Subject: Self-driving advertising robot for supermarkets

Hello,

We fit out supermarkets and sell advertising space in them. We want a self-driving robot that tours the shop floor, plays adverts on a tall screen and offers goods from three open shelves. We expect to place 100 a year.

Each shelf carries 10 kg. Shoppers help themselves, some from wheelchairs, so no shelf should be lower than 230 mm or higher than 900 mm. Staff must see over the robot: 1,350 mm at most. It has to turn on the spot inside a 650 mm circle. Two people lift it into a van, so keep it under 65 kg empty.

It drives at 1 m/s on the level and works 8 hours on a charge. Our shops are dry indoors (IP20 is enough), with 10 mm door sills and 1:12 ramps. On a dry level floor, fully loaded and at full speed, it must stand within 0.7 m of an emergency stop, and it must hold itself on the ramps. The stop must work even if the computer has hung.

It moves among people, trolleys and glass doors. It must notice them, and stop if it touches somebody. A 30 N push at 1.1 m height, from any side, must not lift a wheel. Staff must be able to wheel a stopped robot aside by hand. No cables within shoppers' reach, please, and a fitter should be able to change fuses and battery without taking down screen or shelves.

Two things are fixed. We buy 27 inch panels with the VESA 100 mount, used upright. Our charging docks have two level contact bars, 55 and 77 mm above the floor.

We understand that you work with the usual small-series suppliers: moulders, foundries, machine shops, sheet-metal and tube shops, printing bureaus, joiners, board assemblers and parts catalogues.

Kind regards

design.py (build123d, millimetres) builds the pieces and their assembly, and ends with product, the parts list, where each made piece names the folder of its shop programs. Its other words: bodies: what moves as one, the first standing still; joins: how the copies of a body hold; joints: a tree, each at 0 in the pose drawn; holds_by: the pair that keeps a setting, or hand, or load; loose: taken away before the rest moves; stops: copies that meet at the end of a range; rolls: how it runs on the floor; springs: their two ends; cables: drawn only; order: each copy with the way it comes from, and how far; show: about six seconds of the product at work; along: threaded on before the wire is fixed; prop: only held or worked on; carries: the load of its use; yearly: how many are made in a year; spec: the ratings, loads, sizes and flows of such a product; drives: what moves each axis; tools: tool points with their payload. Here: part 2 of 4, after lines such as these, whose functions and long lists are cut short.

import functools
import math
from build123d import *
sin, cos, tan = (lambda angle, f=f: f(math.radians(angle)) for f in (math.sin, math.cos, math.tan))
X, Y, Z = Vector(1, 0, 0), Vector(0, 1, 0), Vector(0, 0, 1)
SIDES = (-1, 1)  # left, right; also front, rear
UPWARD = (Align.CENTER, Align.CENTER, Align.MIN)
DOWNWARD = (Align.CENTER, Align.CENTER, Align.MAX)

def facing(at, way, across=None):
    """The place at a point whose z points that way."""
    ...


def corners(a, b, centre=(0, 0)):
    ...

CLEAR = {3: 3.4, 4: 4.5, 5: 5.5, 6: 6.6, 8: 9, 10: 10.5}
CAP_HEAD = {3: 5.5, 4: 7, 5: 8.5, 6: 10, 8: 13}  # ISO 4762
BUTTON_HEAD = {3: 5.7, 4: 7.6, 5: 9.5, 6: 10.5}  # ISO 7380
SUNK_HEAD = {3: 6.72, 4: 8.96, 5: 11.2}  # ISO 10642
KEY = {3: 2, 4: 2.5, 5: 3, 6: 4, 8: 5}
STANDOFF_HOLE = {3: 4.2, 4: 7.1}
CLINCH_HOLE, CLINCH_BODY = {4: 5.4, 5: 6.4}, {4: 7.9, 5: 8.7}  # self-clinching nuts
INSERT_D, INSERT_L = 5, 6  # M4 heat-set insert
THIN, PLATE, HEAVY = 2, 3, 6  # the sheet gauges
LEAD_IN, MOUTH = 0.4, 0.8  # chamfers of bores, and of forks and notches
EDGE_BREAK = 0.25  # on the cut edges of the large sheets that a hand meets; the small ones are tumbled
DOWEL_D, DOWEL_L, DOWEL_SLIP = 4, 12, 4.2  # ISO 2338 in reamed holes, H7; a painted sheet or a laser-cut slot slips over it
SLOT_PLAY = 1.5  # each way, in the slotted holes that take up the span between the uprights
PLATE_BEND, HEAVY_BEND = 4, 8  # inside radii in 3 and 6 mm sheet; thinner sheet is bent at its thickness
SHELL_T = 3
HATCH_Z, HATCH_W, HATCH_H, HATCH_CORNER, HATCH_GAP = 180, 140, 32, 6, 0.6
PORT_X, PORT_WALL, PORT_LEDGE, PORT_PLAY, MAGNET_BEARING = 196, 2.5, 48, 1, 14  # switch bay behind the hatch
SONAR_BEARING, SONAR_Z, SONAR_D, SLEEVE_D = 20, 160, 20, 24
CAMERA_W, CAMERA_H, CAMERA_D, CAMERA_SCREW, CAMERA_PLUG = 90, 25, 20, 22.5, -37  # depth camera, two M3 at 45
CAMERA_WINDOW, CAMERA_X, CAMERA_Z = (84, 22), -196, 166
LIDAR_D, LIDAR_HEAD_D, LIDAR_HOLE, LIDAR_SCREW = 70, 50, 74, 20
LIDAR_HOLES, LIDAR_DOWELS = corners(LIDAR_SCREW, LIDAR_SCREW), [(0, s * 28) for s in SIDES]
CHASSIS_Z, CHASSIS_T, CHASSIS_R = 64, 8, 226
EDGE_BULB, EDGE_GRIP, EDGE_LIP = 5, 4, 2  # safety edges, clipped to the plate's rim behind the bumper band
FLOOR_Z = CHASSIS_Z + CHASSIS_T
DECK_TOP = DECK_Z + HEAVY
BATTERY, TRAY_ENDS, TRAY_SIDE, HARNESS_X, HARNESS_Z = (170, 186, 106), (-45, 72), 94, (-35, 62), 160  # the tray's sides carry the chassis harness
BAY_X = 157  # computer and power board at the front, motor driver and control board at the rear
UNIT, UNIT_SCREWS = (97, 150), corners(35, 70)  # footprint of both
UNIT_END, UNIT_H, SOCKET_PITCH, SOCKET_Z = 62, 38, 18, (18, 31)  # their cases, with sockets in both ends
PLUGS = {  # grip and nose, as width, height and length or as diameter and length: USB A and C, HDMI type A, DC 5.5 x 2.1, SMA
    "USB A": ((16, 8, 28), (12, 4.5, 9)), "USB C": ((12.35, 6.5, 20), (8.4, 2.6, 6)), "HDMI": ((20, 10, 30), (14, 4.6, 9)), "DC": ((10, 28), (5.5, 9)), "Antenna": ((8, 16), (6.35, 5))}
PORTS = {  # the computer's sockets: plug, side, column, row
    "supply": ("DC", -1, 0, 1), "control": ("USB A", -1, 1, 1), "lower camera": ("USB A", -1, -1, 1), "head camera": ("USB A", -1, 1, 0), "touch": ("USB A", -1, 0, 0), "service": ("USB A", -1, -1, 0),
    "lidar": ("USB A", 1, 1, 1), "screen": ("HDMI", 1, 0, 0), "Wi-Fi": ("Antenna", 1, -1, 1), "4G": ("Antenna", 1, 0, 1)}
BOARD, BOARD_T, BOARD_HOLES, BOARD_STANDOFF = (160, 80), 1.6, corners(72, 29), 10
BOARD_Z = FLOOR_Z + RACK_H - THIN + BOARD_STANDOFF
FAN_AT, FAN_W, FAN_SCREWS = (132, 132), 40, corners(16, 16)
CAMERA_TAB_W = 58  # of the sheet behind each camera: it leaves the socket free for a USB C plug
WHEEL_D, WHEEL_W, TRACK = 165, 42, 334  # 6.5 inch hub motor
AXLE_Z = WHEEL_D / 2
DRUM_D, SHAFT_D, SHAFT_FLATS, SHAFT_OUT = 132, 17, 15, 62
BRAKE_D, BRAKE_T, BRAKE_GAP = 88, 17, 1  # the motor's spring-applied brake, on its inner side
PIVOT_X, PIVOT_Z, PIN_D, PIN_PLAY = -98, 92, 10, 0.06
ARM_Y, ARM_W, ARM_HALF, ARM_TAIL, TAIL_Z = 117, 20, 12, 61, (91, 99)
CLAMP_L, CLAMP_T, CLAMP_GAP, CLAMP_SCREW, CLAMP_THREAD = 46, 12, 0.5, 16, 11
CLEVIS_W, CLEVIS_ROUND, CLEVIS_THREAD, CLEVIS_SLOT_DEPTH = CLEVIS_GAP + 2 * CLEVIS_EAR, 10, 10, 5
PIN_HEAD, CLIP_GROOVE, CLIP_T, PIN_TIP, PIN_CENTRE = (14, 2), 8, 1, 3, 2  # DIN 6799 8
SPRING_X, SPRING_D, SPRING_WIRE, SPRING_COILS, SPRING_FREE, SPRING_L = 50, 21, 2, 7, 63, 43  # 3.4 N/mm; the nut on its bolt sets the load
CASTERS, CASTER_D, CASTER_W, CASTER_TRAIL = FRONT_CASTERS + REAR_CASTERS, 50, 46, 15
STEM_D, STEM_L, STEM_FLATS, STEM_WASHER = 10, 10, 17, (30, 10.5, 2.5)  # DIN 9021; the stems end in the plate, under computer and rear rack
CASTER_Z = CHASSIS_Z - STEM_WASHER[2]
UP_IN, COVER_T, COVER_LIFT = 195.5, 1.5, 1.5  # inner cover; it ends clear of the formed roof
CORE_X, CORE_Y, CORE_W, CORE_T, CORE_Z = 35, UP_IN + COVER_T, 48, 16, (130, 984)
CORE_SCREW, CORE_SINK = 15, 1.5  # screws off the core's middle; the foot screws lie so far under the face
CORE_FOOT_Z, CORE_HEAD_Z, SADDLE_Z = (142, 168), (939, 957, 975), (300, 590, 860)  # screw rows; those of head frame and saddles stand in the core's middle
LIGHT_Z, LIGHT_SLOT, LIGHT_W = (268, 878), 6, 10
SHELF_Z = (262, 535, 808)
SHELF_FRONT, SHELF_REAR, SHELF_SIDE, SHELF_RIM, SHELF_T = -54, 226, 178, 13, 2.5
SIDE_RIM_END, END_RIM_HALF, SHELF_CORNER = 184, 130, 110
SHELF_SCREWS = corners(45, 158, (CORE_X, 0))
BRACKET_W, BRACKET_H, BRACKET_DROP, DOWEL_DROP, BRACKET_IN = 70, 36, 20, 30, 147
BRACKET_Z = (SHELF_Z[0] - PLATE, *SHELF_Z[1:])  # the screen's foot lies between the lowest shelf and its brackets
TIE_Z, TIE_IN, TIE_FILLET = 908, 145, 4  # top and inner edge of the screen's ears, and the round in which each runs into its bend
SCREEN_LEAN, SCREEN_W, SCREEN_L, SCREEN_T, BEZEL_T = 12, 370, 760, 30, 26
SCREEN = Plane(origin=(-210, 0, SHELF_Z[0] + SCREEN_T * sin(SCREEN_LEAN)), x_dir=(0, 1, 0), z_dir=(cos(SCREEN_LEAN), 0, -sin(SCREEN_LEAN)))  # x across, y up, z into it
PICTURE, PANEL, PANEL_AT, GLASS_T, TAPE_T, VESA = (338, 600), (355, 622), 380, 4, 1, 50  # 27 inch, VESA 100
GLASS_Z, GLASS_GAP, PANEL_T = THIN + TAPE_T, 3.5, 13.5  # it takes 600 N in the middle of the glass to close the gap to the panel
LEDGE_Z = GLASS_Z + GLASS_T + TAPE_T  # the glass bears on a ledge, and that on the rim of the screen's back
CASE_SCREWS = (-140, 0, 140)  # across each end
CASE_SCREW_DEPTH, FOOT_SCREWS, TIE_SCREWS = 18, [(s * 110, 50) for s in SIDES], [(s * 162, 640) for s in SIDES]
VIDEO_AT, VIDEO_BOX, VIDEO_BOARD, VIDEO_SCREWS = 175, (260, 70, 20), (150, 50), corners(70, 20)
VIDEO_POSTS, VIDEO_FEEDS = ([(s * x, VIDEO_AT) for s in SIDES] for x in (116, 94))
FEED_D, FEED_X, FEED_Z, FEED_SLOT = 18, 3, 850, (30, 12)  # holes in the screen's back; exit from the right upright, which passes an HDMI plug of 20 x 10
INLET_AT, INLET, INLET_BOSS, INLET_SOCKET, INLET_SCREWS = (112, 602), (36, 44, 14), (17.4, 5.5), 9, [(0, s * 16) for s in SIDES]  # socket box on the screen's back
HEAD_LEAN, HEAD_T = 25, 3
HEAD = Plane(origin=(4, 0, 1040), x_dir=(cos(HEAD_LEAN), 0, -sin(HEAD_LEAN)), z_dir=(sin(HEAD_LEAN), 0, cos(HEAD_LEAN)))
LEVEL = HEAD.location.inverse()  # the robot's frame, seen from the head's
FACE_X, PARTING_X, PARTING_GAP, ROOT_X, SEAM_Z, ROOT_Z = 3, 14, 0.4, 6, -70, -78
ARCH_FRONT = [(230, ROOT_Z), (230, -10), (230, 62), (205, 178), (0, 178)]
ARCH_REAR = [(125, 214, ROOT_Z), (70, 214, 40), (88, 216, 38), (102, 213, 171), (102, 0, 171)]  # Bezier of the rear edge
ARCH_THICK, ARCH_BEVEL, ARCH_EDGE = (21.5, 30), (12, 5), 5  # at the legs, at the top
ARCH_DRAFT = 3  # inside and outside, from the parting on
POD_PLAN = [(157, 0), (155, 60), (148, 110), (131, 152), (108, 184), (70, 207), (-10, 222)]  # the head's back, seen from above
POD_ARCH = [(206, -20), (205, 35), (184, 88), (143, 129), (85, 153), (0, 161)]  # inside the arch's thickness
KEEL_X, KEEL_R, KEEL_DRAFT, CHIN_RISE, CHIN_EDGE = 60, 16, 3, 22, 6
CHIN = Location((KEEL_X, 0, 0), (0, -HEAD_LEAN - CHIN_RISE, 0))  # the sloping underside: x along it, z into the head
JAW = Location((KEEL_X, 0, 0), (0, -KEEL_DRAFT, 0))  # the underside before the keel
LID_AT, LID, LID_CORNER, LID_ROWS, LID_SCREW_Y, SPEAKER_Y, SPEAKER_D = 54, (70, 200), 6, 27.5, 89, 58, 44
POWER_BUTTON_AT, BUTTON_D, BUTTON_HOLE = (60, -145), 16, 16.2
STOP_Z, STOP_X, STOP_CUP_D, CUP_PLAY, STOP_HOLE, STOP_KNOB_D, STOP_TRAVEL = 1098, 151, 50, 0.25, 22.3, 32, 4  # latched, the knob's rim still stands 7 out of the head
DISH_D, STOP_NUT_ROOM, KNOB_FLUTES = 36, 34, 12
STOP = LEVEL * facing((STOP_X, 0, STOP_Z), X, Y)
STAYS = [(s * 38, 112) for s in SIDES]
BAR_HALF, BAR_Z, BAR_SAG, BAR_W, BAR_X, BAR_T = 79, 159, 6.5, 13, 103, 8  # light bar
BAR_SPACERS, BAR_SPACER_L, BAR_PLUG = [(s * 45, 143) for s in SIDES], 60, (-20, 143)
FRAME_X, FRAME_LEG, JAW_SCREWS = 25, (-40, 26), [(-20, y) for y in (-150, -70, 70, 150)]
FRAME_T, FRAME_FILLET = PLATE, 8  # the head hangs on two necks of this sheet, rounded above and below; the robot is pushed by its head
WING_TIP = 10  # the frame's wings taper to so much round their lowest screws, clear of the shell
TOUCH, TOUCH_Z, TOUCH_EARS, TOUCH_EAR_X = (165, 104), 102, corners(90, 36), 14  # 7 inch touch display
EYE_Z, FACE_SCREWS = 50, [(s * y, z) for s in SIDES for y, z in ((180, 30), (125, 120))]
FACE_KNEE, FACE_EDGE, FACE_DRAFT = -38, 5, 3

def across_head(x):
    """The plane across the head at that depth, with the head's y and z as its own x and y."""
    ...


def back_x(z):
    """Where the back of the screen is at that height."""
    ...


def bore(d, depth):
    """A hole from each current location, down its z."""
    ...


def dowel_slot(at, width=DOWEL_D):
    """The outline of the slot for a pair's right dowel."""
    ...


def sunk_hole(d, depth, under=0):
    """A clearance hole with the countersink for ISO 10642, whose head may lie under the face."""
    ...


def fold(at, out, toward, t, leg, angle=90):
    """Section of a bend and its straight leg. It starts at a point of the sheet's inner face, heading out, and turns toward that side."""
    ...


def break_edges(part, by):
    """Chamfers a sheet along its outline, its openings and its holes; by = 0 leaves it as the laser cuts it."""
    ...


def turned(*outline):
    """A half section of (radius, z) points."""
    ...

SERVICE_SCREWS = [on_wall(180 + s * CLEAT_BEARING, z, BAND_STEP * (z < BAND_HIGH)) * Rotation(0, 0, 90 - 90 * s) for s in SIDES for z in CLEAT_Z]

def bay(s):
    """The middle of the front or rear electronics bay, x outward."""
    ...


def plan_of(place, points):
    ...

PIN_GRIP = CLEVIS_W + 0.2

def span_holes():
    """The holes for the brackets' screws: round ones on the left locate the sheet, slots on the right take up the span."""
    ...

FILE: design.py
def make_shelf(edge=EDGE_BREAK):
    bend = 2 * SHELF_T
    front, rear, side = SHELF_FRONT + bend, SHELF_REAR - bend, SHELF_SIDE - bend
    with BuildPart() as shelf:
        with BuildSketch():
            with BuildLine():
                Polyline((SIDE_RIM_END, -side), (front, -side), (front, side), (SIDE_RIM_END, side))
                RadiusArc((SIDE_RIM_END, side), (rear, END_RIM_HALF), SHELF_CORNER)
                Line((rear, END_RIM_HALF), (rear, -END_RIM_HALF))
                RadiusArc((rear, -END_RIM_HALF), (SIDE_RIM_END, -side), SHELF_CORNER)
            make_face()
            with Locations([(front, s * side) for s in SIDES]):
                Circle(3, mode=Mode.SUBTRACT)
            add(span_holes(), mode=Mode.SUBTRACT)
        extrude(amount=SHELF_T)
        if edge:
            chamfer(shelf.edges().filter_by(GeomType.CIRCLE).group_by(SortBy.RADIUS)[-1], edge)
        rims = [((rear, 0), X, END_RIM_HALF), ((front, 0), -X, side - 3)] + [(((front + 3 + SIDE_RIM_END) / 2, s * side), Y * s, (SIDE_RIM_END - front - 3) / 2) for s in SIDES]
        for at, out, half in rims:
            with BuildPart() as rim:
                extrude(fold((*at, SHELF_T), out, Z, SHELF_T, SHELF_RIM - bend), amount=half, both=True)
                fillet(rim.edges().group_by(Axis.Z)[-1].group_by(SortBy.LENGTH)[0], 3)
                if edge:
                    chamfer(rim.edges().group_by(Axis.Z)[-1].group_by(SortBy.LENGTH)[-1], edge)
    return shelf.part


EAR_ROOT = UP_IN - PLATE - PLATE_BEND


def ear_holes(x, drop, side=1):
    return [facing((x + s * CORE_SCREW, side * UP_IN, -drop), Y * side) for s in SIDES]


def ear(x):
    """Turns a 3 mm plate, its top at z = 0, down against the right upright, with holes for two screws and two dowels."""
    with Locations((x, EAR_ROOT - 5, 0)):
        Box(BRACKET_W, 10, PLATE, align=DOWNWARD)
    extrude(fold((x, EAR_ROOT, -PLATE), Y, -Z, PLATE, BRACKET_H - PLATE - PLATE_BEND), amount=BRACKET_W / 2, both=True)
    for drop, d in ((BRACKET_DROP, CLEAR[5]), (DOWEL_DROP, DOWEL_SLIP)):
        with Locations(ear_holes(x, drop)):
            bore(d, PLATE)


BRACKET_NUTS = [(x - CORE_X, y) for x, y in SHELF_SCREWS if y > 0]


def make_shelf_bracket():
    with BuildPart() as bracket:
        with BuildSketch():
            with Locations((0, BRACKET_IN)):
                RectangleRounded(112, EAR_ROOT - 4 - BRACKET_IN, 6, align=(Align.CENTER, Align.MIN))
            with Locations(BRACKET_NUTS):
                Circle(CLINCH_HOLE[5] / 2, mode=Mode.SUBTRACT)
        extrude(amount=-PLATE)
        ear(0)
    return bracket.part


def on_back(points, z):
    """Places on the screen's back, their z toward the shelves, seen from a plate at that height."""
    return [Location((0, 0, -z)) * SCREEN.location * Location((x, y, SCREEN_T)) for x, y in points]


def lean_root(z):
    """Where a bend must start whose axis is at that height, so that its leg lies on the screen's back."""
    return back_x(z) + (PLATE + PLATE_BEND) / cos(SCREEN_LEAN)


def make_screen_foot(edge=EDGE_BREAK):
    """Lies on the lowest brackets, under their shelf, and reaches forward under the screen, which two tabs hold."""
    root, half = lean_root(SHELF_Z[0] + PLATE_BEND), EAR_ROOT - 4
    with BuildPart() as foot:
        with BuildSketch():
            with Locations((SCREEN.origin.X - 2, 0)):
                RectangleRounded(307, 2 * half, 4, align=(Align.MIN, Align.CENTER))
            with Locations([(root + 4, y) for y, _ in FOOT_SCREWS]):
                Rectangle(60, 48, align=(Align.MAX, Align.CENTER), mode=Mode.SUBTRACT)
            with Locations([(root + 2, y) for y, _ in FOOT_SCREWS]):
                Rectangle(4, 40)
            with Locations((20, 0)):
                RectangleRounded(100, 240, 15, mode=Mode.SUBTRACT)
            add(span_holes(), mode=Mode.SUBTRACT)
        extrude(amount=-PLATE)
        for y, up in FOOT_SCREWS:
            extrude(fold((root, y, 0), -X, Z, PLATE, up + 6, 90 + SCREEN_LEAN), amount=20, both=True)
        with Locations(on_back(FOOT_SCREWS, SHELF_Z[0])):
            Hole(CLEAR[5] / 2, PLATE + 1)
        break_edges(foot.part, edge)
    return foot.part


@functools.cache
def make_right_screen_ear():
    """Holds the screen's upper end to an upright; its slot takes up the span."""
    root, outer, rear = lean_root(TIE_Z - PLATE - PLATE_BEND), EAR_ROOT - TIE_FILLET, CORE_X + BRACKET_W / 2
    front = rear - BRACKET_W - TIE_FILLET
    with BuildPart() as plate:
        with BuildSketch():
            Polygon((root, TIE_IN), (root + 24, TIE_IN), (rear, outer - 10), (rear, EAR_ROOT), (front, EAR_ROOT), (front, outer), (root, outer), align=None)
            with Locations((front, EAR_ROOT)):
                Circle(TIE_FILLET, mode=Mode.SUBTRACT)
        extrude(amount=-PLATE)
        extrude(fold((root, TIE_IN, -PLATE), -X, -Z, PLATE, 26, 90 - SCREEN_LEAN), amount=outer - TIE_IN, dir=Y)
        ear(CORE_X)
        with BuildSketch(Plane(on_back(TIE_SCREWS, TIE_Z)[1])):
            SlotCenterToCenter(2 * SLOT_PLAY, CLEAR[5])
        extrude(amount=PLATE + 1, both=True, mode=Mode.SUBTRACT)
    return plate.part


def make_left_screen_ear():
    with BuildPart() as plate:
        add(mirror(make_right_screen_ear(), Plane.XZ, mode=Mode.PRIVATE))
    return plate.part


def tray(width, length, middle, face, way, depth):
    """A pan of 2 mm sheet: its outer face at z = face, its four sides turned that way along z, its corners closed to 0.5."""
    inside = face + way * THIN
    with Locations(facing((0, middle, face), Z * way, X)):
        Box(width - 4 * THIN, length - 4 * THIN, THIN, align=UPWARD)
    for out, reach, side, wing in [(X * s, width, length, 0) for s in SIDES] + [(Y * s, length, width, THIN + 0.5) for s in SIDES]:
        root = Vector(0, middle, inside) + out * (reach / 2 - 2 * THIN)
        extrude(fold(root, out, Z * way, THIN, 0), amount=side / 2 - 3 * THIN, both=True)
        with Locations(facing(root + (out + Z * way) * THIN, Z * way, out)):
            Box(THIN, side - 2 * wing, depth - 2 * THIN, align=(Align.MIN, Align.CENTER, Align.MIN))


def case_screws(inset):
    return [facing((x, SCREEN_L / 2 + s * (SCREEN_L / 2 - inset), CASE_SCREW_DEPTH), Y * s) for s in SIDES for x in CASE_SCREWS]


def make_screen_bezel(edge=EDGE_BREAK):
    with BuildPart() as bezel:
        tray(SCREEN_W, SCREEN_L, SCREEN_L / 2, 0, 1, BEZEL_T)
        with BuildSketch():
            with Locations((0, PANEL_AT)):
                RectangleRounded(*PICTURE, 2)
        extrude(amount=THIN, mode=Mode.SUBTRACT)
        with Locations(case_screws(0)):
            bore(CLEAR[4], THIN)
        break_edges(bezel.part, edge)
    return bezel.part


BACK_INSET = THIN + 0.3
VESA_HOLES = corners(VESA, VESA, (0, PANEL_AT))
VIDEO_HOLES = [(x, VIDEO_AT + y) for x, y in VIDEO_SCREWS]
INLET_HOLES = plan_of(Location(INLET_AT), INLET_SCREWS)


def make_screen_back():
    with BuildPart() as back:
        tray(SCREEN_W - 2 * BACK_INSET, SCREEN_L - 2 * BACK_INSET, SCREEN_L / 2, SCREEN_T, -1, SCREEN_T - LEDGE_Z - THIN)
        with BuildSketch(Plane.XY.offset(SCREEN_T)):
            for points, d in ((VESA_HOLES, CLEAR[4]), (INLET_HOLES, CLEAR[3]), (FOOT_SCREWS + TIE_SCREWS, CLINCH_HOLE[5]), (VIDEO_HOLES + VIDEO_POSTS, STANDOFF_HOLE[3]), ([INLET_AT, *VIDEO_FEEDS], FEED_D)):
                with Locations(points):
                    Circle(d / 2)
            with Locations((0, 715)):
                with GridLocations(12, 0, 15, 1):
                    SlotOverall(30, 3, rotation=90)  # vents
        extrude(amount=-THIN, mode=Mode.SUBTRACT)
        with Locations(case_screws(BACK_INSET)):
            bore(CLINCH_HOLE[4], THIN)
    return back.part


def make_video_cover():
    with BuildPart() as cover:
        tray(*VIDEO_BOX[:2], 0, VIDEO_BOX[2], -1, VIDEO_BOX[2])
        with Locations([(x, 0, VIDEO_BOX[2]) for x, _ in VIDEO_POSTS]):
            bore(CLEAR[3], THIN)
    return cover.part


GLASS, GLASS_WINDOW = (SCREEN_W - 4 * THIN, PICTURE[1] + 30), (PICTURE[0] + 2, PICTURE[1] + 2)


def make_glass_tape():
    """Double-sided foam on each face of the glass."""
    with BuildPart() as tape:
        with BuildSketch():
            RectangleRounded(*GLASS, 2)
            RectangleRounded(*GLASS_WINDOW, 2, mode=Mode.SUBTRACT)
        extrude(amount=TAPE_T)
    return tape.part


def make_glass_ledge():
    """Lies on the rim of the screen's back, and leads a push on the glass past the panel."""
    with BuildPart() as ledge:
        with BuildSketch():
            with Locations((0, SCREEN_L / 2)):
                RectangleRounded(SCREEN_W - 2 * THIN - 1, SCREEN_L - 2 * THIN - 1, 2)
            with Locations((0, PANEL_AT)):
                RectangleRounded(*GLASS_WINDOW, 2, mode=Mode.SUBTRACT)
        extrude(amount=THIN)
    return ledge.part


# ================================================================ head
def front_outline():
    """The right half of the arch's front outline, from the leg to the top."""
    return Edge.make_bezier(*[(ROOT_X, y, z) for y, z in ARCH_FRONT])


@functools.cache
def arch(depth):
    """The band that rises from the uprights over the head, at a depth under its skin; it opens toward the front."""
    front, rear = front_outline(), Edge.make_bezier(*ARCH_REAR).positions([k / 400 for k in range(401)])
    sections = []
    for k in range(-12, 13):
        share, side = 1 - abs(k) / 12, math.copysign(1, k)
        at, way = front @ share, front % share
        out = way.cross(X)
        ahead = [(p - at).dot(way) for p in rear]
        i = min(max(sum(a < 0 for a in ahead), 1), 400)
        edge = rear[i - 1] + (rear[i] - rear[i - 1]) * (ahead[i - 1] / (ahead[i - 1] - ahead[i])) - at
        thick, bevel = (a + (b - a) * (1 - cos(180 * min(max(share - 0.2, 0) / 0.6, 1))) / 2 for a, b in (ARCH_THICK, ARCH_BEVEL))
        corner = Vector(edge.X, edge.dot(out))
        inner = corner - Vector(bevel, thick)
        flip = lambda v: Vector(v.X, side * v.Y, v.Z)
        with BuildSketch(Plane(origin=flip(at), x_dir=X, z_dir=X.cross(flip(out)))) as section:
            with BuildLine():
                TangentArc((-2 * HEAD_T, 0), corner, tangent=(cos(ARCH_DRAFT), -sin(ARCH_DRAFT)))
                root = (-2 * HEAD_T, inner.Y - inner.X * tan(ARCH_DRAFT))
                Polyline(corner, inner, root, (-2 * HEAD_T, 0))
            make_face()
            if depth:
                offset(amount=-depth, kind=Kind.INTERSECTION)
            fillet(section.vertices().sort_by(Axis.X)[-2:], ARCH_EDGE - depth)
        sections.append(section.sketch)
    with BuildPart() as band:
        loft(sections)
    return band.part


@functools.cache
def pod(depth):
    """The body under the arch, with its bulging back and its sloping underside, at a depth under its skin."""
    plan = Edge.make_spline([Vector(x, -y) for x, y in POD_PLAN[:0:-1]] + [Vector(x, y) for x, y in POD_PLAN])
    with BuildPart() as body:
        with BuildSketch(Plane.XZ) as side:
            ends = [place * Location((x, 0, 0)) for place, x in ((JAW, -KEEL_X - 10), (JAW, 0), (CHIN, 140))]
            Polygon(*[(p.position.X, p.position.Z) for p in ends], (KEEL_X + 100, 200), (-10, 200), align=None)
            offset(amount=-depth, kind=Kind.INTERSECTION)
            fillet(side.vertices().sort_by_distance((KEEL_X, 0, 0))[0], KEEL_R - depth)
        extrude(amount=240, both=True)
        with BuildSketch(Plane(LEVEL * Location((0, 0, 960)))):
            with BuildLine():
                back = Spline([plan @ (k / 24) + Z.cross(plan % (k / 24)) * depth for k in range(25)])
                Line(back @ 0, back @ 1)
            make_face()
        extrude(amount=300, mode=Mode.INTERSECT)
        fillet(body.edges().sort_by_distance((CHIN * Location((100, 0, 0))).position)[0], CHIN_EDGE - depth)
        with BuildSketch(across_head(0)):
            with BuildLine():
                Spline([(-y, z) for y, z in POD_ARCH[:-1]] + POD_ARCH[::-1])
                Line(POD_ARCH[0], (-POD_ARCH[0][0], POD_ARCH[0][1]))
            make_face()
        extrude(amount=200, mode=Mode.INTERSECT)
    return body.part


@functools.cache
def head_body(depth):
    with BuildPart() as body:
        add(arch(depth))
        add(pod(depth))
    return body.part


def bar_outline(gap):
    """The light bar, seen from behind."""
    with BuildSketch() as outline:
        SlotArc(Edge.make_three_point_arc((-BAR_HALF, BAR_Z - BAR_SAG), (0, BAR_Z), (BAR_HALF, BAR_Z - BAR_SAG)), BAR_W + 2 * gap)
    return outline.sketch


JAW_HOLES = [JAW * Location((x, y, 0), (180, 0, 0)) for x, y in JAW_SCREWS]
POWER_BUTTON = CHIN * Location(POWER_BUTTON_AT, (180, 0, 0))


def make_head_shell():
    with BuildPart() as shell:
        add(head_body(0))
        add(head_body(HEAD_T), mode=Mode.SUBTRACT)
        split(bisect_by=across_head(PARTING_X))
        split(bisect_by=Plane.XY.offset(SEAM_Z))
        with BuildSketch(across_head(BAR_X)):
            add(bar_outline(0.1))
        extrude(amount=-12, mode=Mode.SUBTRACT)
        with Locations(STOP):
            Cylinder(STOP_CUP_D / 2 + CUP_PLAY, 30, align=UPWARD, mode=Mode.SUBTRACT)
        with BuildSketch(Plane(CHIN)):
            with Locations((LID_AT, 0)):
                RectangleRounded(*LID, LID_CORNER)
        extrude(amount=HEAD_T + 0.5, both=True, mode=Mode.SUBTRACT)
        for places, d in ((JAW_HOLES, CLEAR[4]), ([POWER_BUTTON], BUTTON_HOLE)):
            with Locations(places):
                Hole(d / 2, HEAD_T + 0.5)
    return shell.part


def face_outline(x, depth):
    """The cap's outline at that x: the head's own at the parting, and narrower toward the front."""
    half, depth = front_outline(), depth + (PARTING_X - x) * tan(FACE_DRAFT)
    inset = depth + (PARTING_X - ROOT_X) * tan(ARCH_DRAFT)
    points = [half @ (k / 12) - (half % (k / 12)).cross(X) * inset for k in range(13)]
    leg = ARCH_REAR[0][1] - ARCH_THICK[0] - (ARCH_REAR[0][0] - ARCH_BEVEL[0] - PARTING_X) * tan(ARCH_DRAFT) + depth
    jaw = (PARTING_X - KEEL_X) * tan(KEEL_DRAFT) + depth
    with BuildSketch(across_head(x)) as section:
        with BuildLine():
            outline = Spline([(-p.Y, p.Z) for p in points[:-1]] + [(p.Y, p.Z) for p in points[::-1]], tangents=[(0, 1), (0, -1)])
            Polyline(outline @ 1, (leg, ROOT_Z), (leg, jaw), (-leg, jaw), (-leg, ROOT_Z), outline @ 0)
        make_face()
    return section.sketch


@functools.cache
def face_body(depth):
    """The shallow cap that closes the head's front, at a depth under its skin. Its legs bend down into the uprights."""
    with BuildPart() as body:
        loft([face_outline(x, depth) for x in (0, PARTING_X + 14)], ruled=True)
        with BuildSketch(Plane.XZ):
            with BuildLine():
                knee = JernArc((FACE_X + depth, FACE_KNEE), (0, -1), 90 - depth, 35)
                Polyline(knee @ 1, (40, (knee @ 1).Y), (40, 200), (FACE_X + depth, 200), knee @ 0)
            make_face()
        extrude(amount=240, both=True, mode=Mode.INTERSECT)
        front = body.edges().filter_by(lambda e: e.bounding_box().max.X < PARTING_X + 2)
        fillet(front - front.filter_by(Axis.Y).filter_by_position(Axis.Z, ROOT_Z - 1, FACE_KNEE + 1), FACE_EDGE - depth)
    return body.part


EYE = Location((FRAME_X, 0, EYE_Z), (0, -HEAD_LEAN, 0)) * facing((0, 0, -14.5), -X, Y)  # the head camera's back, on a tab that hangs plumb
EYE_WINDOW_Z, TOUCH_WINDOW = 24, (TOUCH[0] + 1, TOUCH[1] + 1, 4)
FACE_HOLES = [facing((FACE_X, y, z), -X) for y, z in FACE_SCREWS]


def make_face_cap():
    with BuildPart() as cap:
        add(face_body(0))
        add(face_body(HEAD_T), mode=Mode.SUBTRACT)
        split(bisect_by=across_head(PARTING_X - PARTING_GAP), keep=Keep.BOTTOM)
        split(bisect_by=Plane.XY.offset(SEAM_Z))
        with BuildSketch(across_head(FACE_X)):
            with Locations((0, TOUCH_Z)):
                RectangleRounded(*TOUCH_WINDOW)
            with Locations((0, EYE_WINDOW_Z)):
                RectangleRounded(*CAMERA_WINDOW, HATCH_CORNER)
            with Locations(FACE_SCREWS):
                Circle(CLEAR[4] / 2)
        extrude(amount=HEAD_T + 0.5, mode=Mode.SUBTRACT)
    return cap.part


FRAME_BACK = FRAME_X + FRAME_T
TOUCH_HOLES = [(y, TOUCH_Z + z) for y, z in TOUCH_EARS]
FRAME_HOLES = [LEVEL * facing((CORE_X, s * (CORE_Y + CORE_T + FRAME_T), z), Y * s) for s in SIDES for z in CORE_HEAD_Z]
JAW_NUTS = [place * Location((0, 0, -HEAD_T)) for place in JAW_HOLES]


def make_head_frame():
    """The head's crossmember: bolted to both cores, it carries display, camera, light and both shells."""
    side, root = CORE_Y + CORE_T - PLATE_BEND, FRAME_BACK + PLATE_BEND
    sill = (root - KEEL_X) * tan(KEEL_DRAFT) + (HEAD_T + FRAME_T + PLATE_BEND) / cos(KEEL_DRAFT)
    tab = EYE_Z + (FRAME_T + PLATE_BEND) * tan(HEAD_LEAN / 2)
    neck = [(side - 12, sill + FRAME_T / 2), (200, FRAME_LEG[1])]
    half = [(176, sill), (176, neck[0][1]), neck[0], (side - 12, FRAME_LEG[0]), (side, FRAME_LEG[0]), (side, FRAME_LEG[1]), neck[1], (200, 66), (176, 104), (140, 133), (90, 155), (40, 164)]
    wing = [HEAD.to_local_coords(Vector(CORE_X + x, 0, z)) for x, z in ((CORE_W / 2 - 2, CORE_Z[1]), (WING_TIP, CORE_HEAD_Z[0] - WING_TIP), (-WING_TIP, CORE_HEAD_Z[0] - WING_TIP))]
    with BuildPart() as frame:
        with BuildSketch(across_head(FRAME_X)) as outline:
            Polygon(*half, *[(-y, z) for y, z in half[::-1]], align=None)
            fillet([outline.vertices().sort_by_distance((s * y, z))[0] for s in SIDES for y, z in neck], FRAME_FILLET)
            for at, size in (((0, 37), (CAMERA_W + 6, 38)), ((0, 82), (120, 26)), ((-135, 72), (60, 52)), ((135, 72), (60, 52))):
                with Locations(at):
                    RectangleRounded(*size, 3, mode=Mode.SUBTRACT)
            with Locations((0, tab)):
                Rectangle(CAMERA_TAB_W, 8, align=(Align.CENTER, Align.MIN))
            for points, d in ((FACE_SCREWS, STANDOFF_HOLE[4]), (TOUCH_HOLES, STANDOFF_HOLE[3]), (BAR_SPACERS, CLEAR[3]), (STAYS, CLEAR[4])):
                with Locations(points):
                    Circle(d / 2, mode=Mode.SUBTRACT)
        extrude(amount=FRAME_T)
        extrude(fold((FRAME_BACK, 0, sill), -Z, X, FRAME_T, 18, 90 + KEEL_DRAFT), amount=half[0][0], both=True)
        extrude(fold((FRAME_BACK, 0, tab), -Z, X, FRAME_T, 24, HEAD_LEAN), amount=CAMERA_TAB_W / 2, both=True)
        for s in SIDES:
            extrude(fold((FRAME_BACK, s * side, FRAME_LEG[0]), Y * s, X, FRAME_T, 0), amount=FRAME_LEG[1] - FRAME_LEG[0], dir=Z)
            with BuildSketch(Plane.XZ.offset(-s * (side + PLATE_BEND))):
                Polygon((root, FRAME_LEG[0]), (root, FRAME_LEG[1]), *[(p.X, p.Z) for p in wing], align=None)
            extrude(amount=FRAME_T, dir=Y * s)
        for places, d in ((FRAME_HOLES, CLEAR[5]), (JAW_NUTS, CLINCH_HOLE[4]), ([EYE * Location((s * CAMERA_SCREW, 0, 0)) for s in SIDES], CLEAR[3])):
            with Locations(places):
                bore(d, FRAME_T)
    return frame.part


def make_stop_cup():
    """The shallow dish of the stop button. Two stays lead a blow on the button into the head frame."""
    depth = POD_PLAN[0][0] - STOP_X
    with BuildPart() as wings:
        with Locations(STOP * Location((0, 0, -7))):
            Box(2 * STAYS[1][0] + 14, 18, 20, align=UPWARD)
        add(pod(HEAD_T + 0.1), mode=Mode.INTERSECT)
    with BuildPart() as cup:
        with Locations(STOP * Location((0, 0, -HEAD_T))):
            Cylinder(STOP_CUP_D / 2, 30, align=UPWARD)
        add(pod(0), mode=Mode.INTERSECT)
        add(wings.part)
        with BuildSketch(across_head(FRAME_BACK)):
            with Locations(STAYS):
                Circle(5)
        extrude(amount=78)
        with Locations([facing((FRAME_BACK, y, z), -X) for y, z in STAYS]):
            bore(INSERT_D, INSERT_L + 3)
        with Locations(STOP):
            Cone(DISH_D / 2, STOP_CUP_D / 2 - 1.2, depth, align=UPWARD, mode=Mode.SUBTRACT)
            bore(STOP_HOLE, HEAD_T)
        with Locations(STOP * Location((0, 0, -HEAD_T))):
            bore(STOP_NUT_ROOM, 10)
    return cup.part


def make_light_bar_lens():
    with BuildPart() as lens:
        extrude(bar_outline(0), amount=BAR_T, dir=Z)
    return lens.part


def make_light_bar_board():
    top, low = BAR_Z + 4, BAR_SPACERS[0][1] - 5
    with BuildPart() as board:
        with BuildSketch():
            with BuildLine():
                arc = ThreePointArc((-BAR_HALF, top - BAR_SAG), (0, top), (BAR_HALF, top - BAR_SAG))
                Polyline(arc @ 1, (BAR_HALF, low), (-BAR_HALF, low), arc @ 0)
            make_face()
            with Locations(BAR_SPACERS):
                Circle(1.6, mode=Mode.SUBTRACT)
        extrude(amount=BOARD_T)
    return board.part


LID_HOLES, SPEAKER_HOLES = corners(LID_ROWS, LID_SCREW_Y), corners(LID_ROWS, SPEAKER_Y)
GRILLE_HOLE, GRILLE_PITCH = 2.2, 6

def make_head_lid():
    """Closes the head's underside, with a grille for each speaker and a vent between them."""
    with BuildPart() as lid:
        with BuildSketch():
            RectangleRounded(LID[0] - 1, LID[1] - 1, LID_CORNER - 0.5)
            with Locations([(0, k * SPEAKER_Y) for k in (-1, 0, 1)]):
                Circle(GRILLE_HOLE / 2, mode=Mode.SUBTRACT)
                for k in (1, 2, 3):
                    with PolarLocations(k * GRILLE_PITCH, 6 * k):
                        Circle(GRILLE_HOLE / 2, mode=Mode.SUBTRACT)
        extrude(amount=HEAD_T)
        with Locations([facing((x, y, 0), -Z) for x, y in LID_HOLES + SPEAKER_HOLES]):
            sunk_hole(3, HEAD_T)
    return lid.part


LEDGE_W, LEDGE_Y = 28, LID_SCREW_Y + 7
LEDGE_THREADS = [(s * LID_ROWS, LID_SCREW_Y - LEDGE_Y) for s in SIDES]


def make_lid_ledge():
    """Bonded inside the head at each end of the lid's opening."""
    with BuildPart() as ledge:
        with BuildSketch():
            RectangleRounded(LID[0] - 4, LEDGE_W, 3)
            with Locations(LEDGE_THREADS):
                Circle(1.5, mode=Mode.SUBTRACT)
        extrude(amount=PLATE)
    return ledge.part


# ================================================================ standard parts
def spun(*outline):
    """A body of revolution from (radius, z) points."""
    with BuildPart() as part:
        revolve(turned(*outline), Axis.Z)
    return part.part


def ring(outside, inside, low, high):
    return spun((inside / 2, low), (outside / 2, low), (outside / 2, high), (inside / 2, high))


@functools.cache
def make_screw(standard, d, length):
    r = d / 2
    if standard == "ISO10642":
        top, head = 0, [(r, r - SUNK_HEAD[d] / 2), (SUNK_HEAD[d] / 2, 0)]
    elif standard == "ISO7380":
        top, rim = 0.55 * d, BUTTON_HEAD[d] / 2
        head = [(r, 0), (rim, 0), (rim, 0.15 * top), (0.9 * rim, 0.4 * top), (0.45 * rim, top)]
    else:
        top, head = d, [(r, 0), (CAP_HEAD[d] / 2, 0), (CAP_HEAD[d] / 2, 0.9 * d), (CAP_HEAD[d] / 2 - 0.1 * d, d)]
    with BuildPart() as screw:
        add(spun((0, -length), (0.8 * r, -length), (r, 0.2 * r - length), *head, (0, top)))
        with BuildSketch(Plane.XY.offset(top)):
            RegularPolygon(KEY[d] / 2, 6, major_radius=False)
        extrude(amount=-0.4 * d, mode=Mode.SUBTRACT)
    return screw.part


def make_nut(d, flats, height):
    with BuildPart() as nut:
        with BuildSketch():
            RegularPolygon(flats / 2, 6, major_radius=False)
            Circle(d / 2, mode=Mode.SUBTRACT)
        extrude(amount=height)
    return nut.part


def make_standoff(d, length):
    return ring(STANDOFF_HOLE[d], d, 0, length)


def make_clinch_nut(d):
    shank, body = CLINCH_HOLE[d] / 2, CLINCH_BODY[d] / 2
    return spun((d / 2, -0.9), (shank, -0.9), (shank, 0), (body, 0), (body, 2), (d / 2, 2))


def make_dowel():
    r = DOWEL_D / 2
    return spun((0, 0), (r - LEAD_IN, 0), (r, LEAD_IN), (r, DOWEL_L - LEAD_IN), (r - LEAD_IN, DOWEL_L), (0, DOWEL_L))


def make_magnet(d, t):
    return spun((0, 0), (d / 2, 0), (d / 2, t), (0, t))


def make_hexagon_bolt(d, length, flats, height):
    r = d / 2
    with BuildPart() as bolt:
        with BuildSketch():
            RegularPolygon(flats / 2, 6, major_radius=False)
        extrude(amount=height)
        add(spun((0, -length), (0.8 * r, -length), (r, 0.2 * r - length), (r, 0), (0, 0)))
    return bolt.part


def make_lock_nut(d, flats, height, collar):
    with BuildPart() as nut:
        add(make_nut(d, flats, height))
        add(spun((d / 2, height), (0.47 * flats, height), (0.4 * flats, collar), (d / 2, collar)))
    return nut.part


def make_washer(outside, inside, t):
    return ring(outside, inside, 0, t)


LIP = 1.5


def make_grommet(length, width, t):
    """For a round or oval hole in a sheet that lies from z = 0 to t."""
    with BuildPart() as grommet:
        for grow, low, high, mode in ((0, 0, t, Mode.ADD), (LIP, -LIP, 0, Mode.ADD), (LIP, t, t + LIP, Mode.ADD), (-LIP, -LIP, t + LIP, Mode.SUBTRACT)):
            with BuildSketch(Plane.XY.offset(low)):
                if length > width:
                    SlotOverall(length + 2 * grow, width + 2 * grow)
                else:
                    Circle(width / 2 + grow)
            extrude(amount=high - low, mode=mode)
    return grommet.part


HARNESS_CLIP, DECK_CLIP, CABLE_CLIP = (15, 38), (26, 10), (12, 12)


def make_clip(width, height):
    """A self-adhesive wire saddle with a gate; the cables run along x."""
    with BuildPart() as clip:
        Box(6, width, height, align=UPWARD)
        Box(16, width, 1, align=UPWARD)
        with Locations((0, 0, 1)):
            Box(6, width - 2, height - 2, align=UPWARD, mode=Mode.SUBTRACT)
    return clip.part


def make_pin_clip():
    with BuildPart() as clip:
        with BuildSketch():
            Circle(CLIP_GROOVE)
            Circle(CLIP_GROOVE / 2, mode=Mode.SUBTRACT)
            Rectangle(CLIP_GROOVE, 0.85 * CLIP_GROOVE, align=(Align.MIN, Align.CENTER), mode=Mode.SUBTRACT)
        extrude(amount=CLIP_T)
    return clip.part


LUG_T, LUG_BARREL = 0.8, Location((4.3, 0, 0), (0, -12, 0))


def make_ring_lug():
    with BuildPart() as lug:
        with BuildSketch():
            RectangleRounded(9, 6, 2)
            Circle(1.6, mode=Mode.SUBTRACT)
        extrude(amount=LUG_T)
        with Locations(LUG_BARREL):
            Box(7, 3.6, 3.6, align=(Align.MIN, Align.CENTER, Align.MIN))
    return lug.part


MOTOR_BEARINGS = (-20, 8)  # 6003, 17 x 35 x 10
STATOR_D, STACK, SLOTS, POLES = 115, 24, 27, 30
COLLAR = ARM_Y + ARM_W / 2 - TRACK / 2


def stator_slots():
    with BuildSketch() as slots:
        with PolarLocations(STATOR_D / 2 - 9, SLOTS):
            Rectangle(14, 5)
    return slots.sketch


def make_motor_stator():
    """Shaft and laminations; z runs outward from the middle of the wheel."""
    r, inner, outer = SHAFT_D / 2, MOTOR_BEARINGS[0] + 10, MOTOR_BEARINGS[1]
    half = [(STATOR_D / 2, STACK / 2), (36, STACK / 2), (36, 3), (10.5, 3)]
    with BuildPart() as stator:
        add(spun((0, -SHAFT_OUT), (r - 0.5, -SHAFT_OUT), (r, 0.5 - SHAFT_OUT), (r, COLLAR), (12, COLLAR), (12, -23), (r, -23), (r, inner), (10.5, inner), *[(a, -b) for a, b in half[::-1]], *half, (10.5, outer), (r, outer), (r, outer + 10), (0, outer + 10)))
        extrude(stator_slots(), amount=STACK / 2, both=True, mode=Mode.SUBTRACT)
        with Locations([(0, s * (SHAFT_FLATS / 2 + 2), COLLAR) for s in SIDES]):
            Box(SHAFT_D, 4, SHAFT_OUT, align=DOWNWARD, mode=Mode.SUBTRACT)
    return stator.part


def make_motor_winding():
    with BuildPart() as winding:
        extrude(stator_slots(), amount=STACK / 2, both=True)
        for low in (-STACK / 2 - 4, STACK / 2):
            add(ring(STATOR_D - 3, STATOR_D - 34, low, low + 4))
    return winding.part


def make_motor_rotor():
    half, r, inner, outer = WHEEL_W / 2, DRUM_D / 2, MOTOR_BEARINGS[0], MOTOR_BEARINGS[1]
    with BuildPart() as rotor:
        add(spun((15, -half), (r, -half), (r, half), (0, half), (0, outer + 10.5), (15, outer + 10.5), (15, outer + 10), (17.5, outer + 10), (17.5, outer), (21, outer), (21, half - 3), (r - 5, half - 3), (r - 5, 3 - half), (21, 3 - half), (21, inner + 10), (17.5, inner + 10), (17.5, inner), (15, inner)))
    return rotor.part


def make_motor_magnets():
    with BuildPart() as magnets:
        add(ring(DRUM_D - 10, STATOR_D + 1, -STACK / 2, STACK / 2))
        with PolarLocations(STATOR_D / 2 + 1, POLES):
            Box(3, 1, STACK, mode=Mode.SUBTRACT)
    return magnets.part


BRAKE_Z, DISC_D, DISC_T, DISC_AIR, DISC_HUB = COLLAR + BRAKE_GAP, 74, 2, 0.2, 36
DISC_Z = BRAKE_Z + BRAKE_T - 5


def make_motor_brake():
    """Coil, springs and armature, fast on the shaft; drawn lifted."""
    with BuildPart() as brake:
        add(ring(BRAKE_D, 24, BRAKE_Z, BRAKE_Z + BRAKE_T))
        add(ring(DISC_D + 4, 24, DISC_Z - DISC_AIR, DISC_Z + DISC_T + DISC_AIR), mode=Mode.SUBTRACT)
        add(ring(DISC_HUB + 4, 24, DISC_Z, 0), mode=Mode.SUBTRACT)
    return brake.part


def make_motor_brake_disc():
    return spun((15, DISC_Z), (DISC_D / 2, DISC_Z), (DISC_D / 2, DISC_Z + DISC_T), (DISC_HUB / 2, DISC_Z + DISC_T), (DISC_HUB / 2, -WHEEL_W / 2), (15, -WHEEL_W / 2))


def make_tyre():
    with BuildPart() as tyre:
        add(ring(WHEEL_D, DRUM_D, -WHEEL_W / 2, WHEEL_W / 2))
        fillet(tyre.edges().filter_by(GeomType.CIRCLE).group_by(SortBy.RADIUS)[-1], 9)
        for s in SIDES:
            add(ring(WHEEL_D + 2, WHEEL_D - 4, s * 6 - 1, s * 6 + 1), mode=Mode.SUBTRACT)
    return tyre.part


CASTER_AXLE = (CASTER_TRAIL, 0, CASTER_D / 2 - CASTER_Z)  # seen from the shoulder of its stem
STEM_HEX, STEM_RACE, STEM_PIN = 4, 6.5, 14  # how far each reaches under it


def make_caster_stem():
    r = STEM_D / 2
    with BuildPart() as stem:
        with BuildSketch():
            RegularPolygon(STEM_FLATS / 2, 6, major_radius=False)
        extrude(amount=-STEM_HEX)
        add(spun((0, -STEM_PIN), (3, -STEM_PIN), (3, -STEM_RACE), (15, -STEM_RACE), (15, -STEM_HEX), (r, -STEM_HEX), (r, STEM_L - 0.5), (r - 0.5, STEM_L), (0, STEM_L)))
    return stem.part


def make_caster_fork():
    axle = CASTER_AXLE[::2]
    with BuildPart() as fork:
        with BuildSketch(Plane.XZ):
            with Locations(axle):
                Circle(CASTER_D / 2 + 2.5)
                Circle(CASTER_D / 2 + 1, mode=Mode.SUBTRACT)
            with Locations((axle[0], axle[1] + 12)):
                Rectangle(2 * CASTER_D, CASTER_D, align=(Align.CENTER, Align.MIN), mode=Mode.INTERSECT)
        extrude(amount=CASTER_W / 2, both=True)
        with BuildSketch(Plane.XZ):
            Polygon((-14, -9), (axle[0] - 8, axle[1]), (axle[0] + 8, axle[1]), (14, -9), align=None)
            with Locations(axle):
                Circle(CASTER_D / 2 - 4)
                Circle(4.05, mode=Mode.SUBTRACT)
        extrude(amount=4, both=True)
        with Locations((0, 0, -STEM_RACE - 0.05)):
            Cylinder(15, 4, align=DOWNWARD)
            bore(6.1, STEM_PIN - STEM_RACE + 0.2)
    return fork.part


def make_caster_wheels():
    r, half = CASTER_D / 2, CASTER_W / 2
    side = [(4, 4.2), (r - 1.5, 4.2), (r, 5.7), (r, half - 2), (r - 2, half), (r - 6, half), (r - 7, half - 2.5), (r - 12, half - 2.5), (r - 13, half - 0.5), (0, half - 0.5)]
    return spun(*[(a, -b) for a, b in side[::-1]], *side)


BATTERY_SOCKETS = [(-BATTERY[0] / 2 - 6, y, z) for y, z in ((56, 96), (76, 82))]  # power and data, toward the service cover


def make_battery():
    with BuildPart() as battery:
        Box(*BATTERY, align=UPWARD)
        fillet(battery.edges(), 4)
        with Locations(BATTERY_SOCKETS):
            Box(10, 16, 8, align=(Align.MIN, Align.CENTER, Align.CENTER))
    return battery.part


def make_safety_edge(arc):
    """A rubber bulb with a contact strip inside, on a foot that grips the chassis plate's rim; drawn at the rear."""
    inner, outer, low, high = CHASSIS_R - EDGE_GRIP, CHASSIS_R + EDGE_BULB, -EDGE_LIP, CHASSIS_T + EDGE_LIP
    with BuildPart() as edge:
        with BuildSketch(Plane.XZ.rotated((0, 0, -arc / 2))) as section:
            Polygon((inner, low), (outer, low), (outer, high), (inner, high), (inner, CHASSIS_T), (CHASSIS_R, CHASSIS_T), (CHASSIS_R, 0), (inner, 0), align=None)
            fillet(section.vertices().group_by(Axis.X)[-1], 4)
        revolve(axis=Axis.Z, revolution_arc=arc)
    return edge.part


def plug_body(size, align, mode=Mode.ADD):
    """A plug's grip or nose, or the mouth for it, at each current location."""
    if len(size) == 2:
        Cylinder(size[0] / 2, size[1], align=align, mode=mode)
    else:
        Box(*size, align=align, mode=mode)


def make_plug(kind):
    """It comes moulded on its lead, which leaves along z."""
    grip, nose = PLUGS[kind]
    with BuildPart() as part:
        plug_body(grip, UPWARD)
        fillet(part.edges() - part.edges().group_by(Axis.Z)[0], 1.5)
        plug_body(nose, DOWNWARD)
    return part.part


def unit():
    """A finned case on a flange."""
    with BuildPart() as case:
        with BuildSketch():
            RectangleRounded(*UNIT, 4)
            with Locations(UNIT_SCREWS):
                Circle(CLEAR[4] / 2, mode=Mode.SUBTRACT)
        extrude(amount=PLATE)
        Box(UNIT[0], 2 * UNIT_END, UNIT_H, align=UPWARD)
        with Locations((0, 0, UNIT_H)):
            with GridLocations(0, 12, 1, 10):
                Box(UNIT[0], 2, 6, align=UPWARD)
    return case.part


def make_motor_driver():
    with BuildPart() as driver:
        add(unit())
        with Locations([(column * SOCKET_PITCH, 0, SOCKET_Z[row]) for column, row in ((-1, 0), (1, 0), (0, 1))]):
            Box(13, 2 * UNIT_END + 8, 8)  # terminal blocks in both ends
    return driver.part


PORT_PLACES = {name: facing((column * SOCKET_PITCH, side * UNIT_END, SOCKET_Z[row]), Y * side, X) for name, (_, side, column, row) in PORTS.items()}


def make_computer():
    with BuildPart() as computer:
        add(unit())
        for name, (kind, *_) in PORTS.items():
            with Locations(PORT_PLACES[name]):
                plug_body(PLUGS[kind][1], DOWNWARD, Mode.SUBTRACT)
    return computer.part


FAN_T = 10


def make_fan():
    with BuildPart() as fan:
        with BuildSketch():
            RectangleRounded(FAN_W, FAN_W, 4)
            Circle(FAN_W / 2 - 1.5, mode=Mode.SUBTRACT)
            Circle(9)
            with PolarLocations(13, 7):
                Rectangle(13, 3, rotation=25)
            with Locations(FAN_SCREWS):
                Circle(CLEAR[3] / 2, mode=Mode.SUBTRACT)
        extrude(amount=FAN_T)
    return fan.part


LIDAR_FOOT, LIDAR_H, LIDAR_SOCKET, UNIT_THREAD = 22, 47, (-LIDAR_D / 2, 0, 5), 7
USB_C = PLUGS["USB C"][1]  # a socket's mouth and depth


def make_lidar():
    with BuildPart() as lidar:
        Cylinder(LIDAR_D / 2, LIDAR_FOOT, align=UPWARD)
        Cylinder(LIDAR_HEAD_D / 2, LIDAR_H, align=UPWARD)
        fillet(lidar.edges().group_by(Axis.Z)[-1], 3)
        with Locations([facing((x, y, 0), -Z) for x, y in LIDAR_HOLES]):
            bore(3, UNIT_THREAD)
        with Locations(facing(LIDAR_DOWELS[0], -Z)):  # it is bought with a locating hole and slot in its foot
            bore(DOWEL_D, UNIT_THREAD)
        extrude(dowel_slot(LIDAR_DOWELS[1]), amount=UNIT_THREAD, mode=Mode.SUBTRACT)
        with Locations(facing(LIDAR_SOCKET, -X, Y)):
            Box(*USB_C, align=DOWNWARD, mode=Mode.SUBTRACT)
    return lidar.part


def make_depth_camera():
    with BuildPart() as camera:
        with BuildSketch():
            RectangleRounded(CAMERA_W, CAMERA_H, 8)
        extrude(amount=CAMERA_D)
        with Locations([(x, 0, CAMERA_D) for x in (-32, -15, 2, 32)]):
            bore(9, 1)
        with Locations([facing((s * CAMERA_SCREW, 0, 0), -Z) for s in SIDES]):
            bore(3, UNIT_THREAD)
        with Locations((CAMERA_PLUG, 0, 0)):
            Box(*USB_C, align=UPWARD, mode=Mode.SUBTRACT)
    return camera.part


SONAR_L, ANTENNA, SPEAKER_H = 18, (16, 60, 1), 18


def make_sonar():
    return spun((0, 1.5), (SONAR_D / 2, 1.5), (SONAR_D / 2, -12), (5, -12), (5, -SONAR_L), (0, -SONAR_L))


def make_sonar_sleeve():
    r, grip = SLEEVE_D / 2 + 0.3, SONAR_D / 2 - 0.3
    return spun((grip, 1.5), (r + 1, 1.5), (r + 2, 0), (r, 0), (r, -7), (r - 1, -9), (grip, -9))


def make_antenna():
    with BuildPart() as antenna:
        Box(*ANTENNA, align=DOWNWARD)
    return antenna.part


def snap_in(depth):
    """Bezel and body of a part for a 19.2 x 12.9 panel cut-out."""
    Box(21, 15, 2, align=UPWARD)
    Box(19, 12.7, depth, align=DOWNWARD)


def make_rocker_switch():
    with BuildPart() as switch:
        snap_in(11)
        Box(7.8, 4.8, 17.1, align=DOWNWARD)
        with BuildSketch(Plane.XZ):
            Polygon((-8.3, 2), (8.3, 2), (8.3, 5.1), (0, 3.1), (-8.3, 3.1), align=None)
        extrude(amount=5, both=True)
    return switch.part


def make_usb_socket():
    with BuildPart() as socket:
        snap_in(17)
        with Locations((0, 0, 2)):
            Box(12.5, 5.1, 9, align=DOWNWARD, mode=Mode.SUBTRACT)  # USB type A
        with BuildSketch(Plane.XZ):
            for s in SIDES:
                Polygon((0, -PORT_WALL), (s * 10.1, -PORT_WALL), (s * 9.5, -8), (0, -8), align=None)
            Rectangle(17, 20, mode=Mode.SUBTRACT)
        extrude(amount=3, both=True)
    return socket.part


PANEL_Z = [GLASS_Z + GLASS_T + GLASS_GAP + depth for depth in (0, PANEL_T)]


def make_display_panel():
    with BuildPart() as panel:
        with Locations((0, PANEL_AT, PANEL_Z[0])):
            Box(*PANEL, PANEL_T, align=UPWARD)
        with Locations([(x, y, SCREEN_T - THIN) for x, y in VESA_HOLES]):  # VESA 100
            Cylinder(6, SCREEN_T - THIN - PANEL_Z[1], align=DOWNWARD)
            bore(4, UNIT_THREAD + 1)
    return panel.part


def make_cover_glass():
    with BuildPart() as glass:
        with BuildSketch():
            RectangleRounded(*GLASS, 2)
        extrude(amount=GLASS_T)
    return glass.part


def make_video_board():
    with BuildPart() as board:
        with BuildSketch():
            RectangleRounded(*VIDEO_BOARD, 2)
            with Locations(VIDEO_SCREWS):
                Circle(1.6, mode=Mode.SUBTRACT)
        extrude(amount=BOARD_T)
        with Locations([(s * (VIDEO_BOARD[0] / 2 - 6), 0, BOARD_T) for s in SIDES]):
            Box(12, 26, 6, align=UPWARD)
        with Locations((0, 0, BOARD_T)):
            Box(28, 28, 7, align=UPWARD)
    return board.part


def make_screen_inlet():
    """Its sockets face the right upright; its flat leads leave the side of the boss, behind the panel."""
    with BuildPart() as inlet:
        with BuildSketch():
            RectangleRounded(*INLET[:2], 3)
        extrude(amount=INLET[2])
        Cylinder(INLET_BOSS[0] / 2, INLET_BOSS[1], align=DOWNWARD)
        power, video = (facing((INLET[0] / 2, s * INLET_SOCKET, INLET[2] / 2), X, Y) for s in SIDES)
        with Locations(power):
            bore(6, 9)  # DC plug 5.5 x 2.1
        with Locations(video):
            plug_body(PLUGS["HDMI"][1], DOWNWARD, Mode.SUBTRACT)  # HDMI type A
        with Locations([facing((x, y, 0), -Z) for x, y in INLET_SCREWS]):
            bore(3, UNIT_THREAD)
    return inlet.part


TOUCH_BACK, TOUCH_SOCKET = 20, (-45, -20)


def make_touch_display():
    """In the head's frame, with its x as z."""
    with BuildPart() as display:
        with BuildSketch(Plane.XY.offset(FACE_X)):
            RectangleRounded(*TOUCH, 3.5)
        extrude(amount=TOUCH_BACK - FACE_X)
        with BuildSketch(Plane.XY.offset(TOUCH_EAR_X)):
            with Locations([(0, z) for _, z in TOUCH_EARS[:2]]):
                SlotCenterToCenter(2 * TOUCH_EARS[-1][0], 10)
            with Locations(TOUCH_EARS):
                Circle(CLEAR[3] / 2, mode=Mode.SUBTRACT)
        extrude(amount=-THIN)
        with Locations((*TOUCH_SOCKET, TOUCH_BACK)):
            Box(*USB_C, align=DOWNWARD, mode=Mode.SUBTRACT)
    return display.part


STOP_THREAD, STOP_TAIL, STOP_FLANGE, BUTTON_TAIL, BUTTON_NUT = 22, 34, 3, 22, 3


def make_stop_switch():
    r = STOP_THREAD / 2
    return spun((0, -STOP_TAIL), (r - 1, -STOP_TAIL), (r - 1, -16), (r, -16), (r, 0), (14, 0), (14, STOP_FLANGE), (7.05, STOP_FLANGE), (7.05, -12), (0, -12))


def make_stop_knob():
    low = STOP_FLANGE + STOP_TRAVEL
    with BuildPart() as knob:
        with BuildSketch(Plane.XZ):
            with BuildLine():
                Polyline((0, low + 15), (0, -6), (7, -6), (7, low), (STOP_KNOB_D / 2 - 2, low), (STOP_KNOB_D / 2, low + 2), (STOP_KNOB_D / 2, low + 10))
                TangentArc((0, low + 15), (STOP_KNOB_D / 2, low + 10), tangent=(1, 0))
            make_face()
        revolve(axis=Axis.Z)
        with PolarLocations(STOP_KNOB_D / 2 + 1.2, KNOB_FLUTES):
            Cylinder(2, 30, align=UPWARD, mode=Mode.SUBTRACT)  # it is twisted to let go
    return knob.part


def make_push_button():
    r = BUTTON_D / 2
    return spun((0, -BUTTON_TAIL), (r - 1, -BUTTON_TAIL), (r - 1, -12), (r, -12), (r, 0), (r + 1, 0), (r + 1, 0.8), (r - 1, 1.8), (r - 2, 1.8), (r - 2, 1.2), (0, 1.2))


def make_speaker():
    r = SPEAKER_D / 2
    with BuildPart() as speaker:
        with BuildSketch():
            SlotCenterToCenter(2 * LID_ROWS, 9)
            Circle(r - 1, mode=Mode.SUBTRACT)
            with Locations([(s * LID_ROWS, 0) for s in SIDES]):
                Circle(CLEAR[3] / 2, mode=Mode.SUBTRACT)
        extrude(amount=THIN)
        add(spun((r - 3, 0), (r, 0), (r, 4), (12, 10), (12, SPEAKER_H), (0, SPEAKER_H), (0, 4), (6, 6)))
    return speaker.part


SPACER_THREAD = 8


def make_bar_spacer():
    with BuildPart() as spacer:
        with BuildSketch():
            RegularPolygon(2.75, 6, major_radius=False)
        extrude(amount=BAR_SPACER_L)
        with Locations(facing((0, 0, BAR_SPACER_L), Z), facing((0, 0, 0), -Z)):
            bore(3, SPACER_THREAD)
    return spacer.part


# ================================================================ goods on the shelves
POUCH, SWEET_BAG = (70, 98, 188, 40), (112, 150, 232, 45)  # depth, width, height, lean of the top
GIFT_BOX, GIFT_LEAN, GIFT_COUNT = (32, 245, 240), 28, 5


def make_bag(depth, width, height, lean):
    """A stand-up bag, sealed flat at the top."""
    with BuildPart() as bag:
        for share, fullness in ((0, 0.92), (0.2, 1), (0.5, 0.86), (0.8, 0.36), (1, 0.05)):
            with BuildSketch(Plane.XY.offset(share * height)):
                with Locations((-lean * share, 0)):
                    RectangleRounded(depth * fullness, width, depth * fullness / 6)
        loft()
    return bag.part


def make_gift_boxes():
    """Five boxes that lean on each other and on the screen's back, drawn as one."""
    with BuildPart() as row:
        with Locations([Location((-k * GIFT_BOX[0] / cos(GIFT_LEAN), -3 * k, 0), (0, -GIFT_LEAN, 0)) for k in range(GIFT_COUNT)]):
            Box(*GIFT_BOX, align=(Align.MIN, Align.CENTER, Align.MIN))
        split(bisect_by=Plane.XY.offset(0.5))
    return row.part


# ================================================================ where everything stands; the first of a pair is the left one
def up(points, z):
    return [Location((x, y, z)) for x, y in points]


def down(points, z):
    return [facing((x, y, z), -Z) for x, y in points]


def within(frames, places):
    return [frame * place for frame in frames for place in places]


def lifted(places, by):
    return within(places, [Location((0, 0, by))])


def behind(places, by):
    """The places on the far face of a sheet, facing the other way."""
    return within(places, [Location((0, 0, -by), (180, 0, 0))])


HERE = Location()
ON_SCREEN, ON_HEAD, ACROSS_HEAD = [SCREEN.location], [HEAD.location], [HEAD.location * across_head(0).location]
ARMS = [Location((PIVOT_X, s * ARM_Y, PIVOT_Z)) for s in SIDES]
HUBS = [facing((0, s * TRACK / 2, AXLE_Z), Y * s, X) for s in SIDES]
PINS = [facing((PIVOT_X, s * (ARM_Y - CLEVIS_W / 2), PIVOT_Z), -Y * s, -Z) for s in SIDES]  # heads inboard: the battery slides past them
CLAMP_Z = AXLE_Z - SHAFT_FLATS / 2 - CLAMP_T
BAYS = [bay(s) * Rotation(0, 0, 90) for s in SIDES]  # x across the robot
POWER_BOARD, CONTROL_BOARD = lifted(BAYS, BOARD_Z - FLOOR_Z)
CAMERAS = [facing((CAMERA_X, 0, CAMERA_Z), -X, Y), HEAD.location * EYE]
CORES = [Location((CORE_X, s * CORE_Y, 0), (0, 0, 90 - 90 * s)) for s in SIDES]
SADDLES = [Location((CORE_X, s * (CORE_Y + CORE_T), z), (90 - 90 * s, 0, 0)) for s in SIDES for z in SADDLE_Z]
STRIKERS = within(SADDLES, [facing((0, 0, 0), Y)])
BRACKETS = [Location((CORE_X, 0, z), (0, 0, 90 - 90 * s)) for z in BRACKET_Z for s in SIDES]
CLEATS = lifted(SERVICE_SCREWS, -SHELL_T)
SIDE_LANE, MIDDLE_LANE, ROOF_LANE, RISER_X, RISER_Y, FEED_Y = 134, 52, 77, (63.5, 67.5), (202, 206.5), (205, 210)  # where the body's harness runs
INLET_PLACE = SCREEN.location * Location((*INLET_AT, SCREEN_T))
LID_PLACE = HEAD.location * CHIN * Location((LID_AT, 0, 0))
STOP_PLACE, BUTTON_PLACE = HEAD.location * STOP, HEAD.location * POWER_BUTTON
BAR_BOARD_X, VIDEO_STANDOFF = FRAME_BACK + BAR_SPACER_L, 8
VIDEO_Z = SCREEN_T - THIN + VIDEO_STANDOFF
COMPUTER, SPRING_TOP = Location((-BAY_X, 0, FLOOR_Z)), TAIL_Z[1] + SPRING_L
PLUGGED = {name: (kind, COMPUTER * PORT_PLACES[name]) for name, (kind, *_) in PORTS.items()} | {
    "lidar's": ("USB C", Location((0, 0, DECK_TOP)) * facing(LIDAR_SOCKET, -X, Y)),
    **{name: ("USB C", camera * facing((CAMERA_PLUG, 0, 0), -Z, X)) for name, camera in zip(("lower camera's", "head camera's"), CAMERAS)},
    "touch display's": ("USB C", ACROSS_HEAD[0] * Location((0, TOUCH_Z)) * Location((*TOUCH_SOCKET, TOUCH_BACK))),
}
port = lambda y: facing((PORT_X, y, HATCH_Z), X, Y)
in_groove = lambda depth: within(CORES, [facing((0, depth, sum(LIGHT_Z) / 2), -Y, Z)])

PLACES = {
    **dict.fromkeys(("Caster stem", "Caster washer", "Caster fork"), up(CASTERS, CASTER_Z)),
    "Caster wheels": within(up(CASTERS, CASTER_Z), [facing(CASTER_AXLE, Y)]),
    "Pivot clevis": up([(PIVOT_X, s * ARM_Y) for s in SIDES], FLOOR_Z),
    "Swing arm": ARMS,
    "Pivot bush": within(ARMS, [facing((0, s * ARM_W / 2, 0), Y * s) for s in SIDES]),
    "Pivot pin": PINS,
    "Pin clip": lifted(PINS, -PIN_GRIP - CLIP_T),
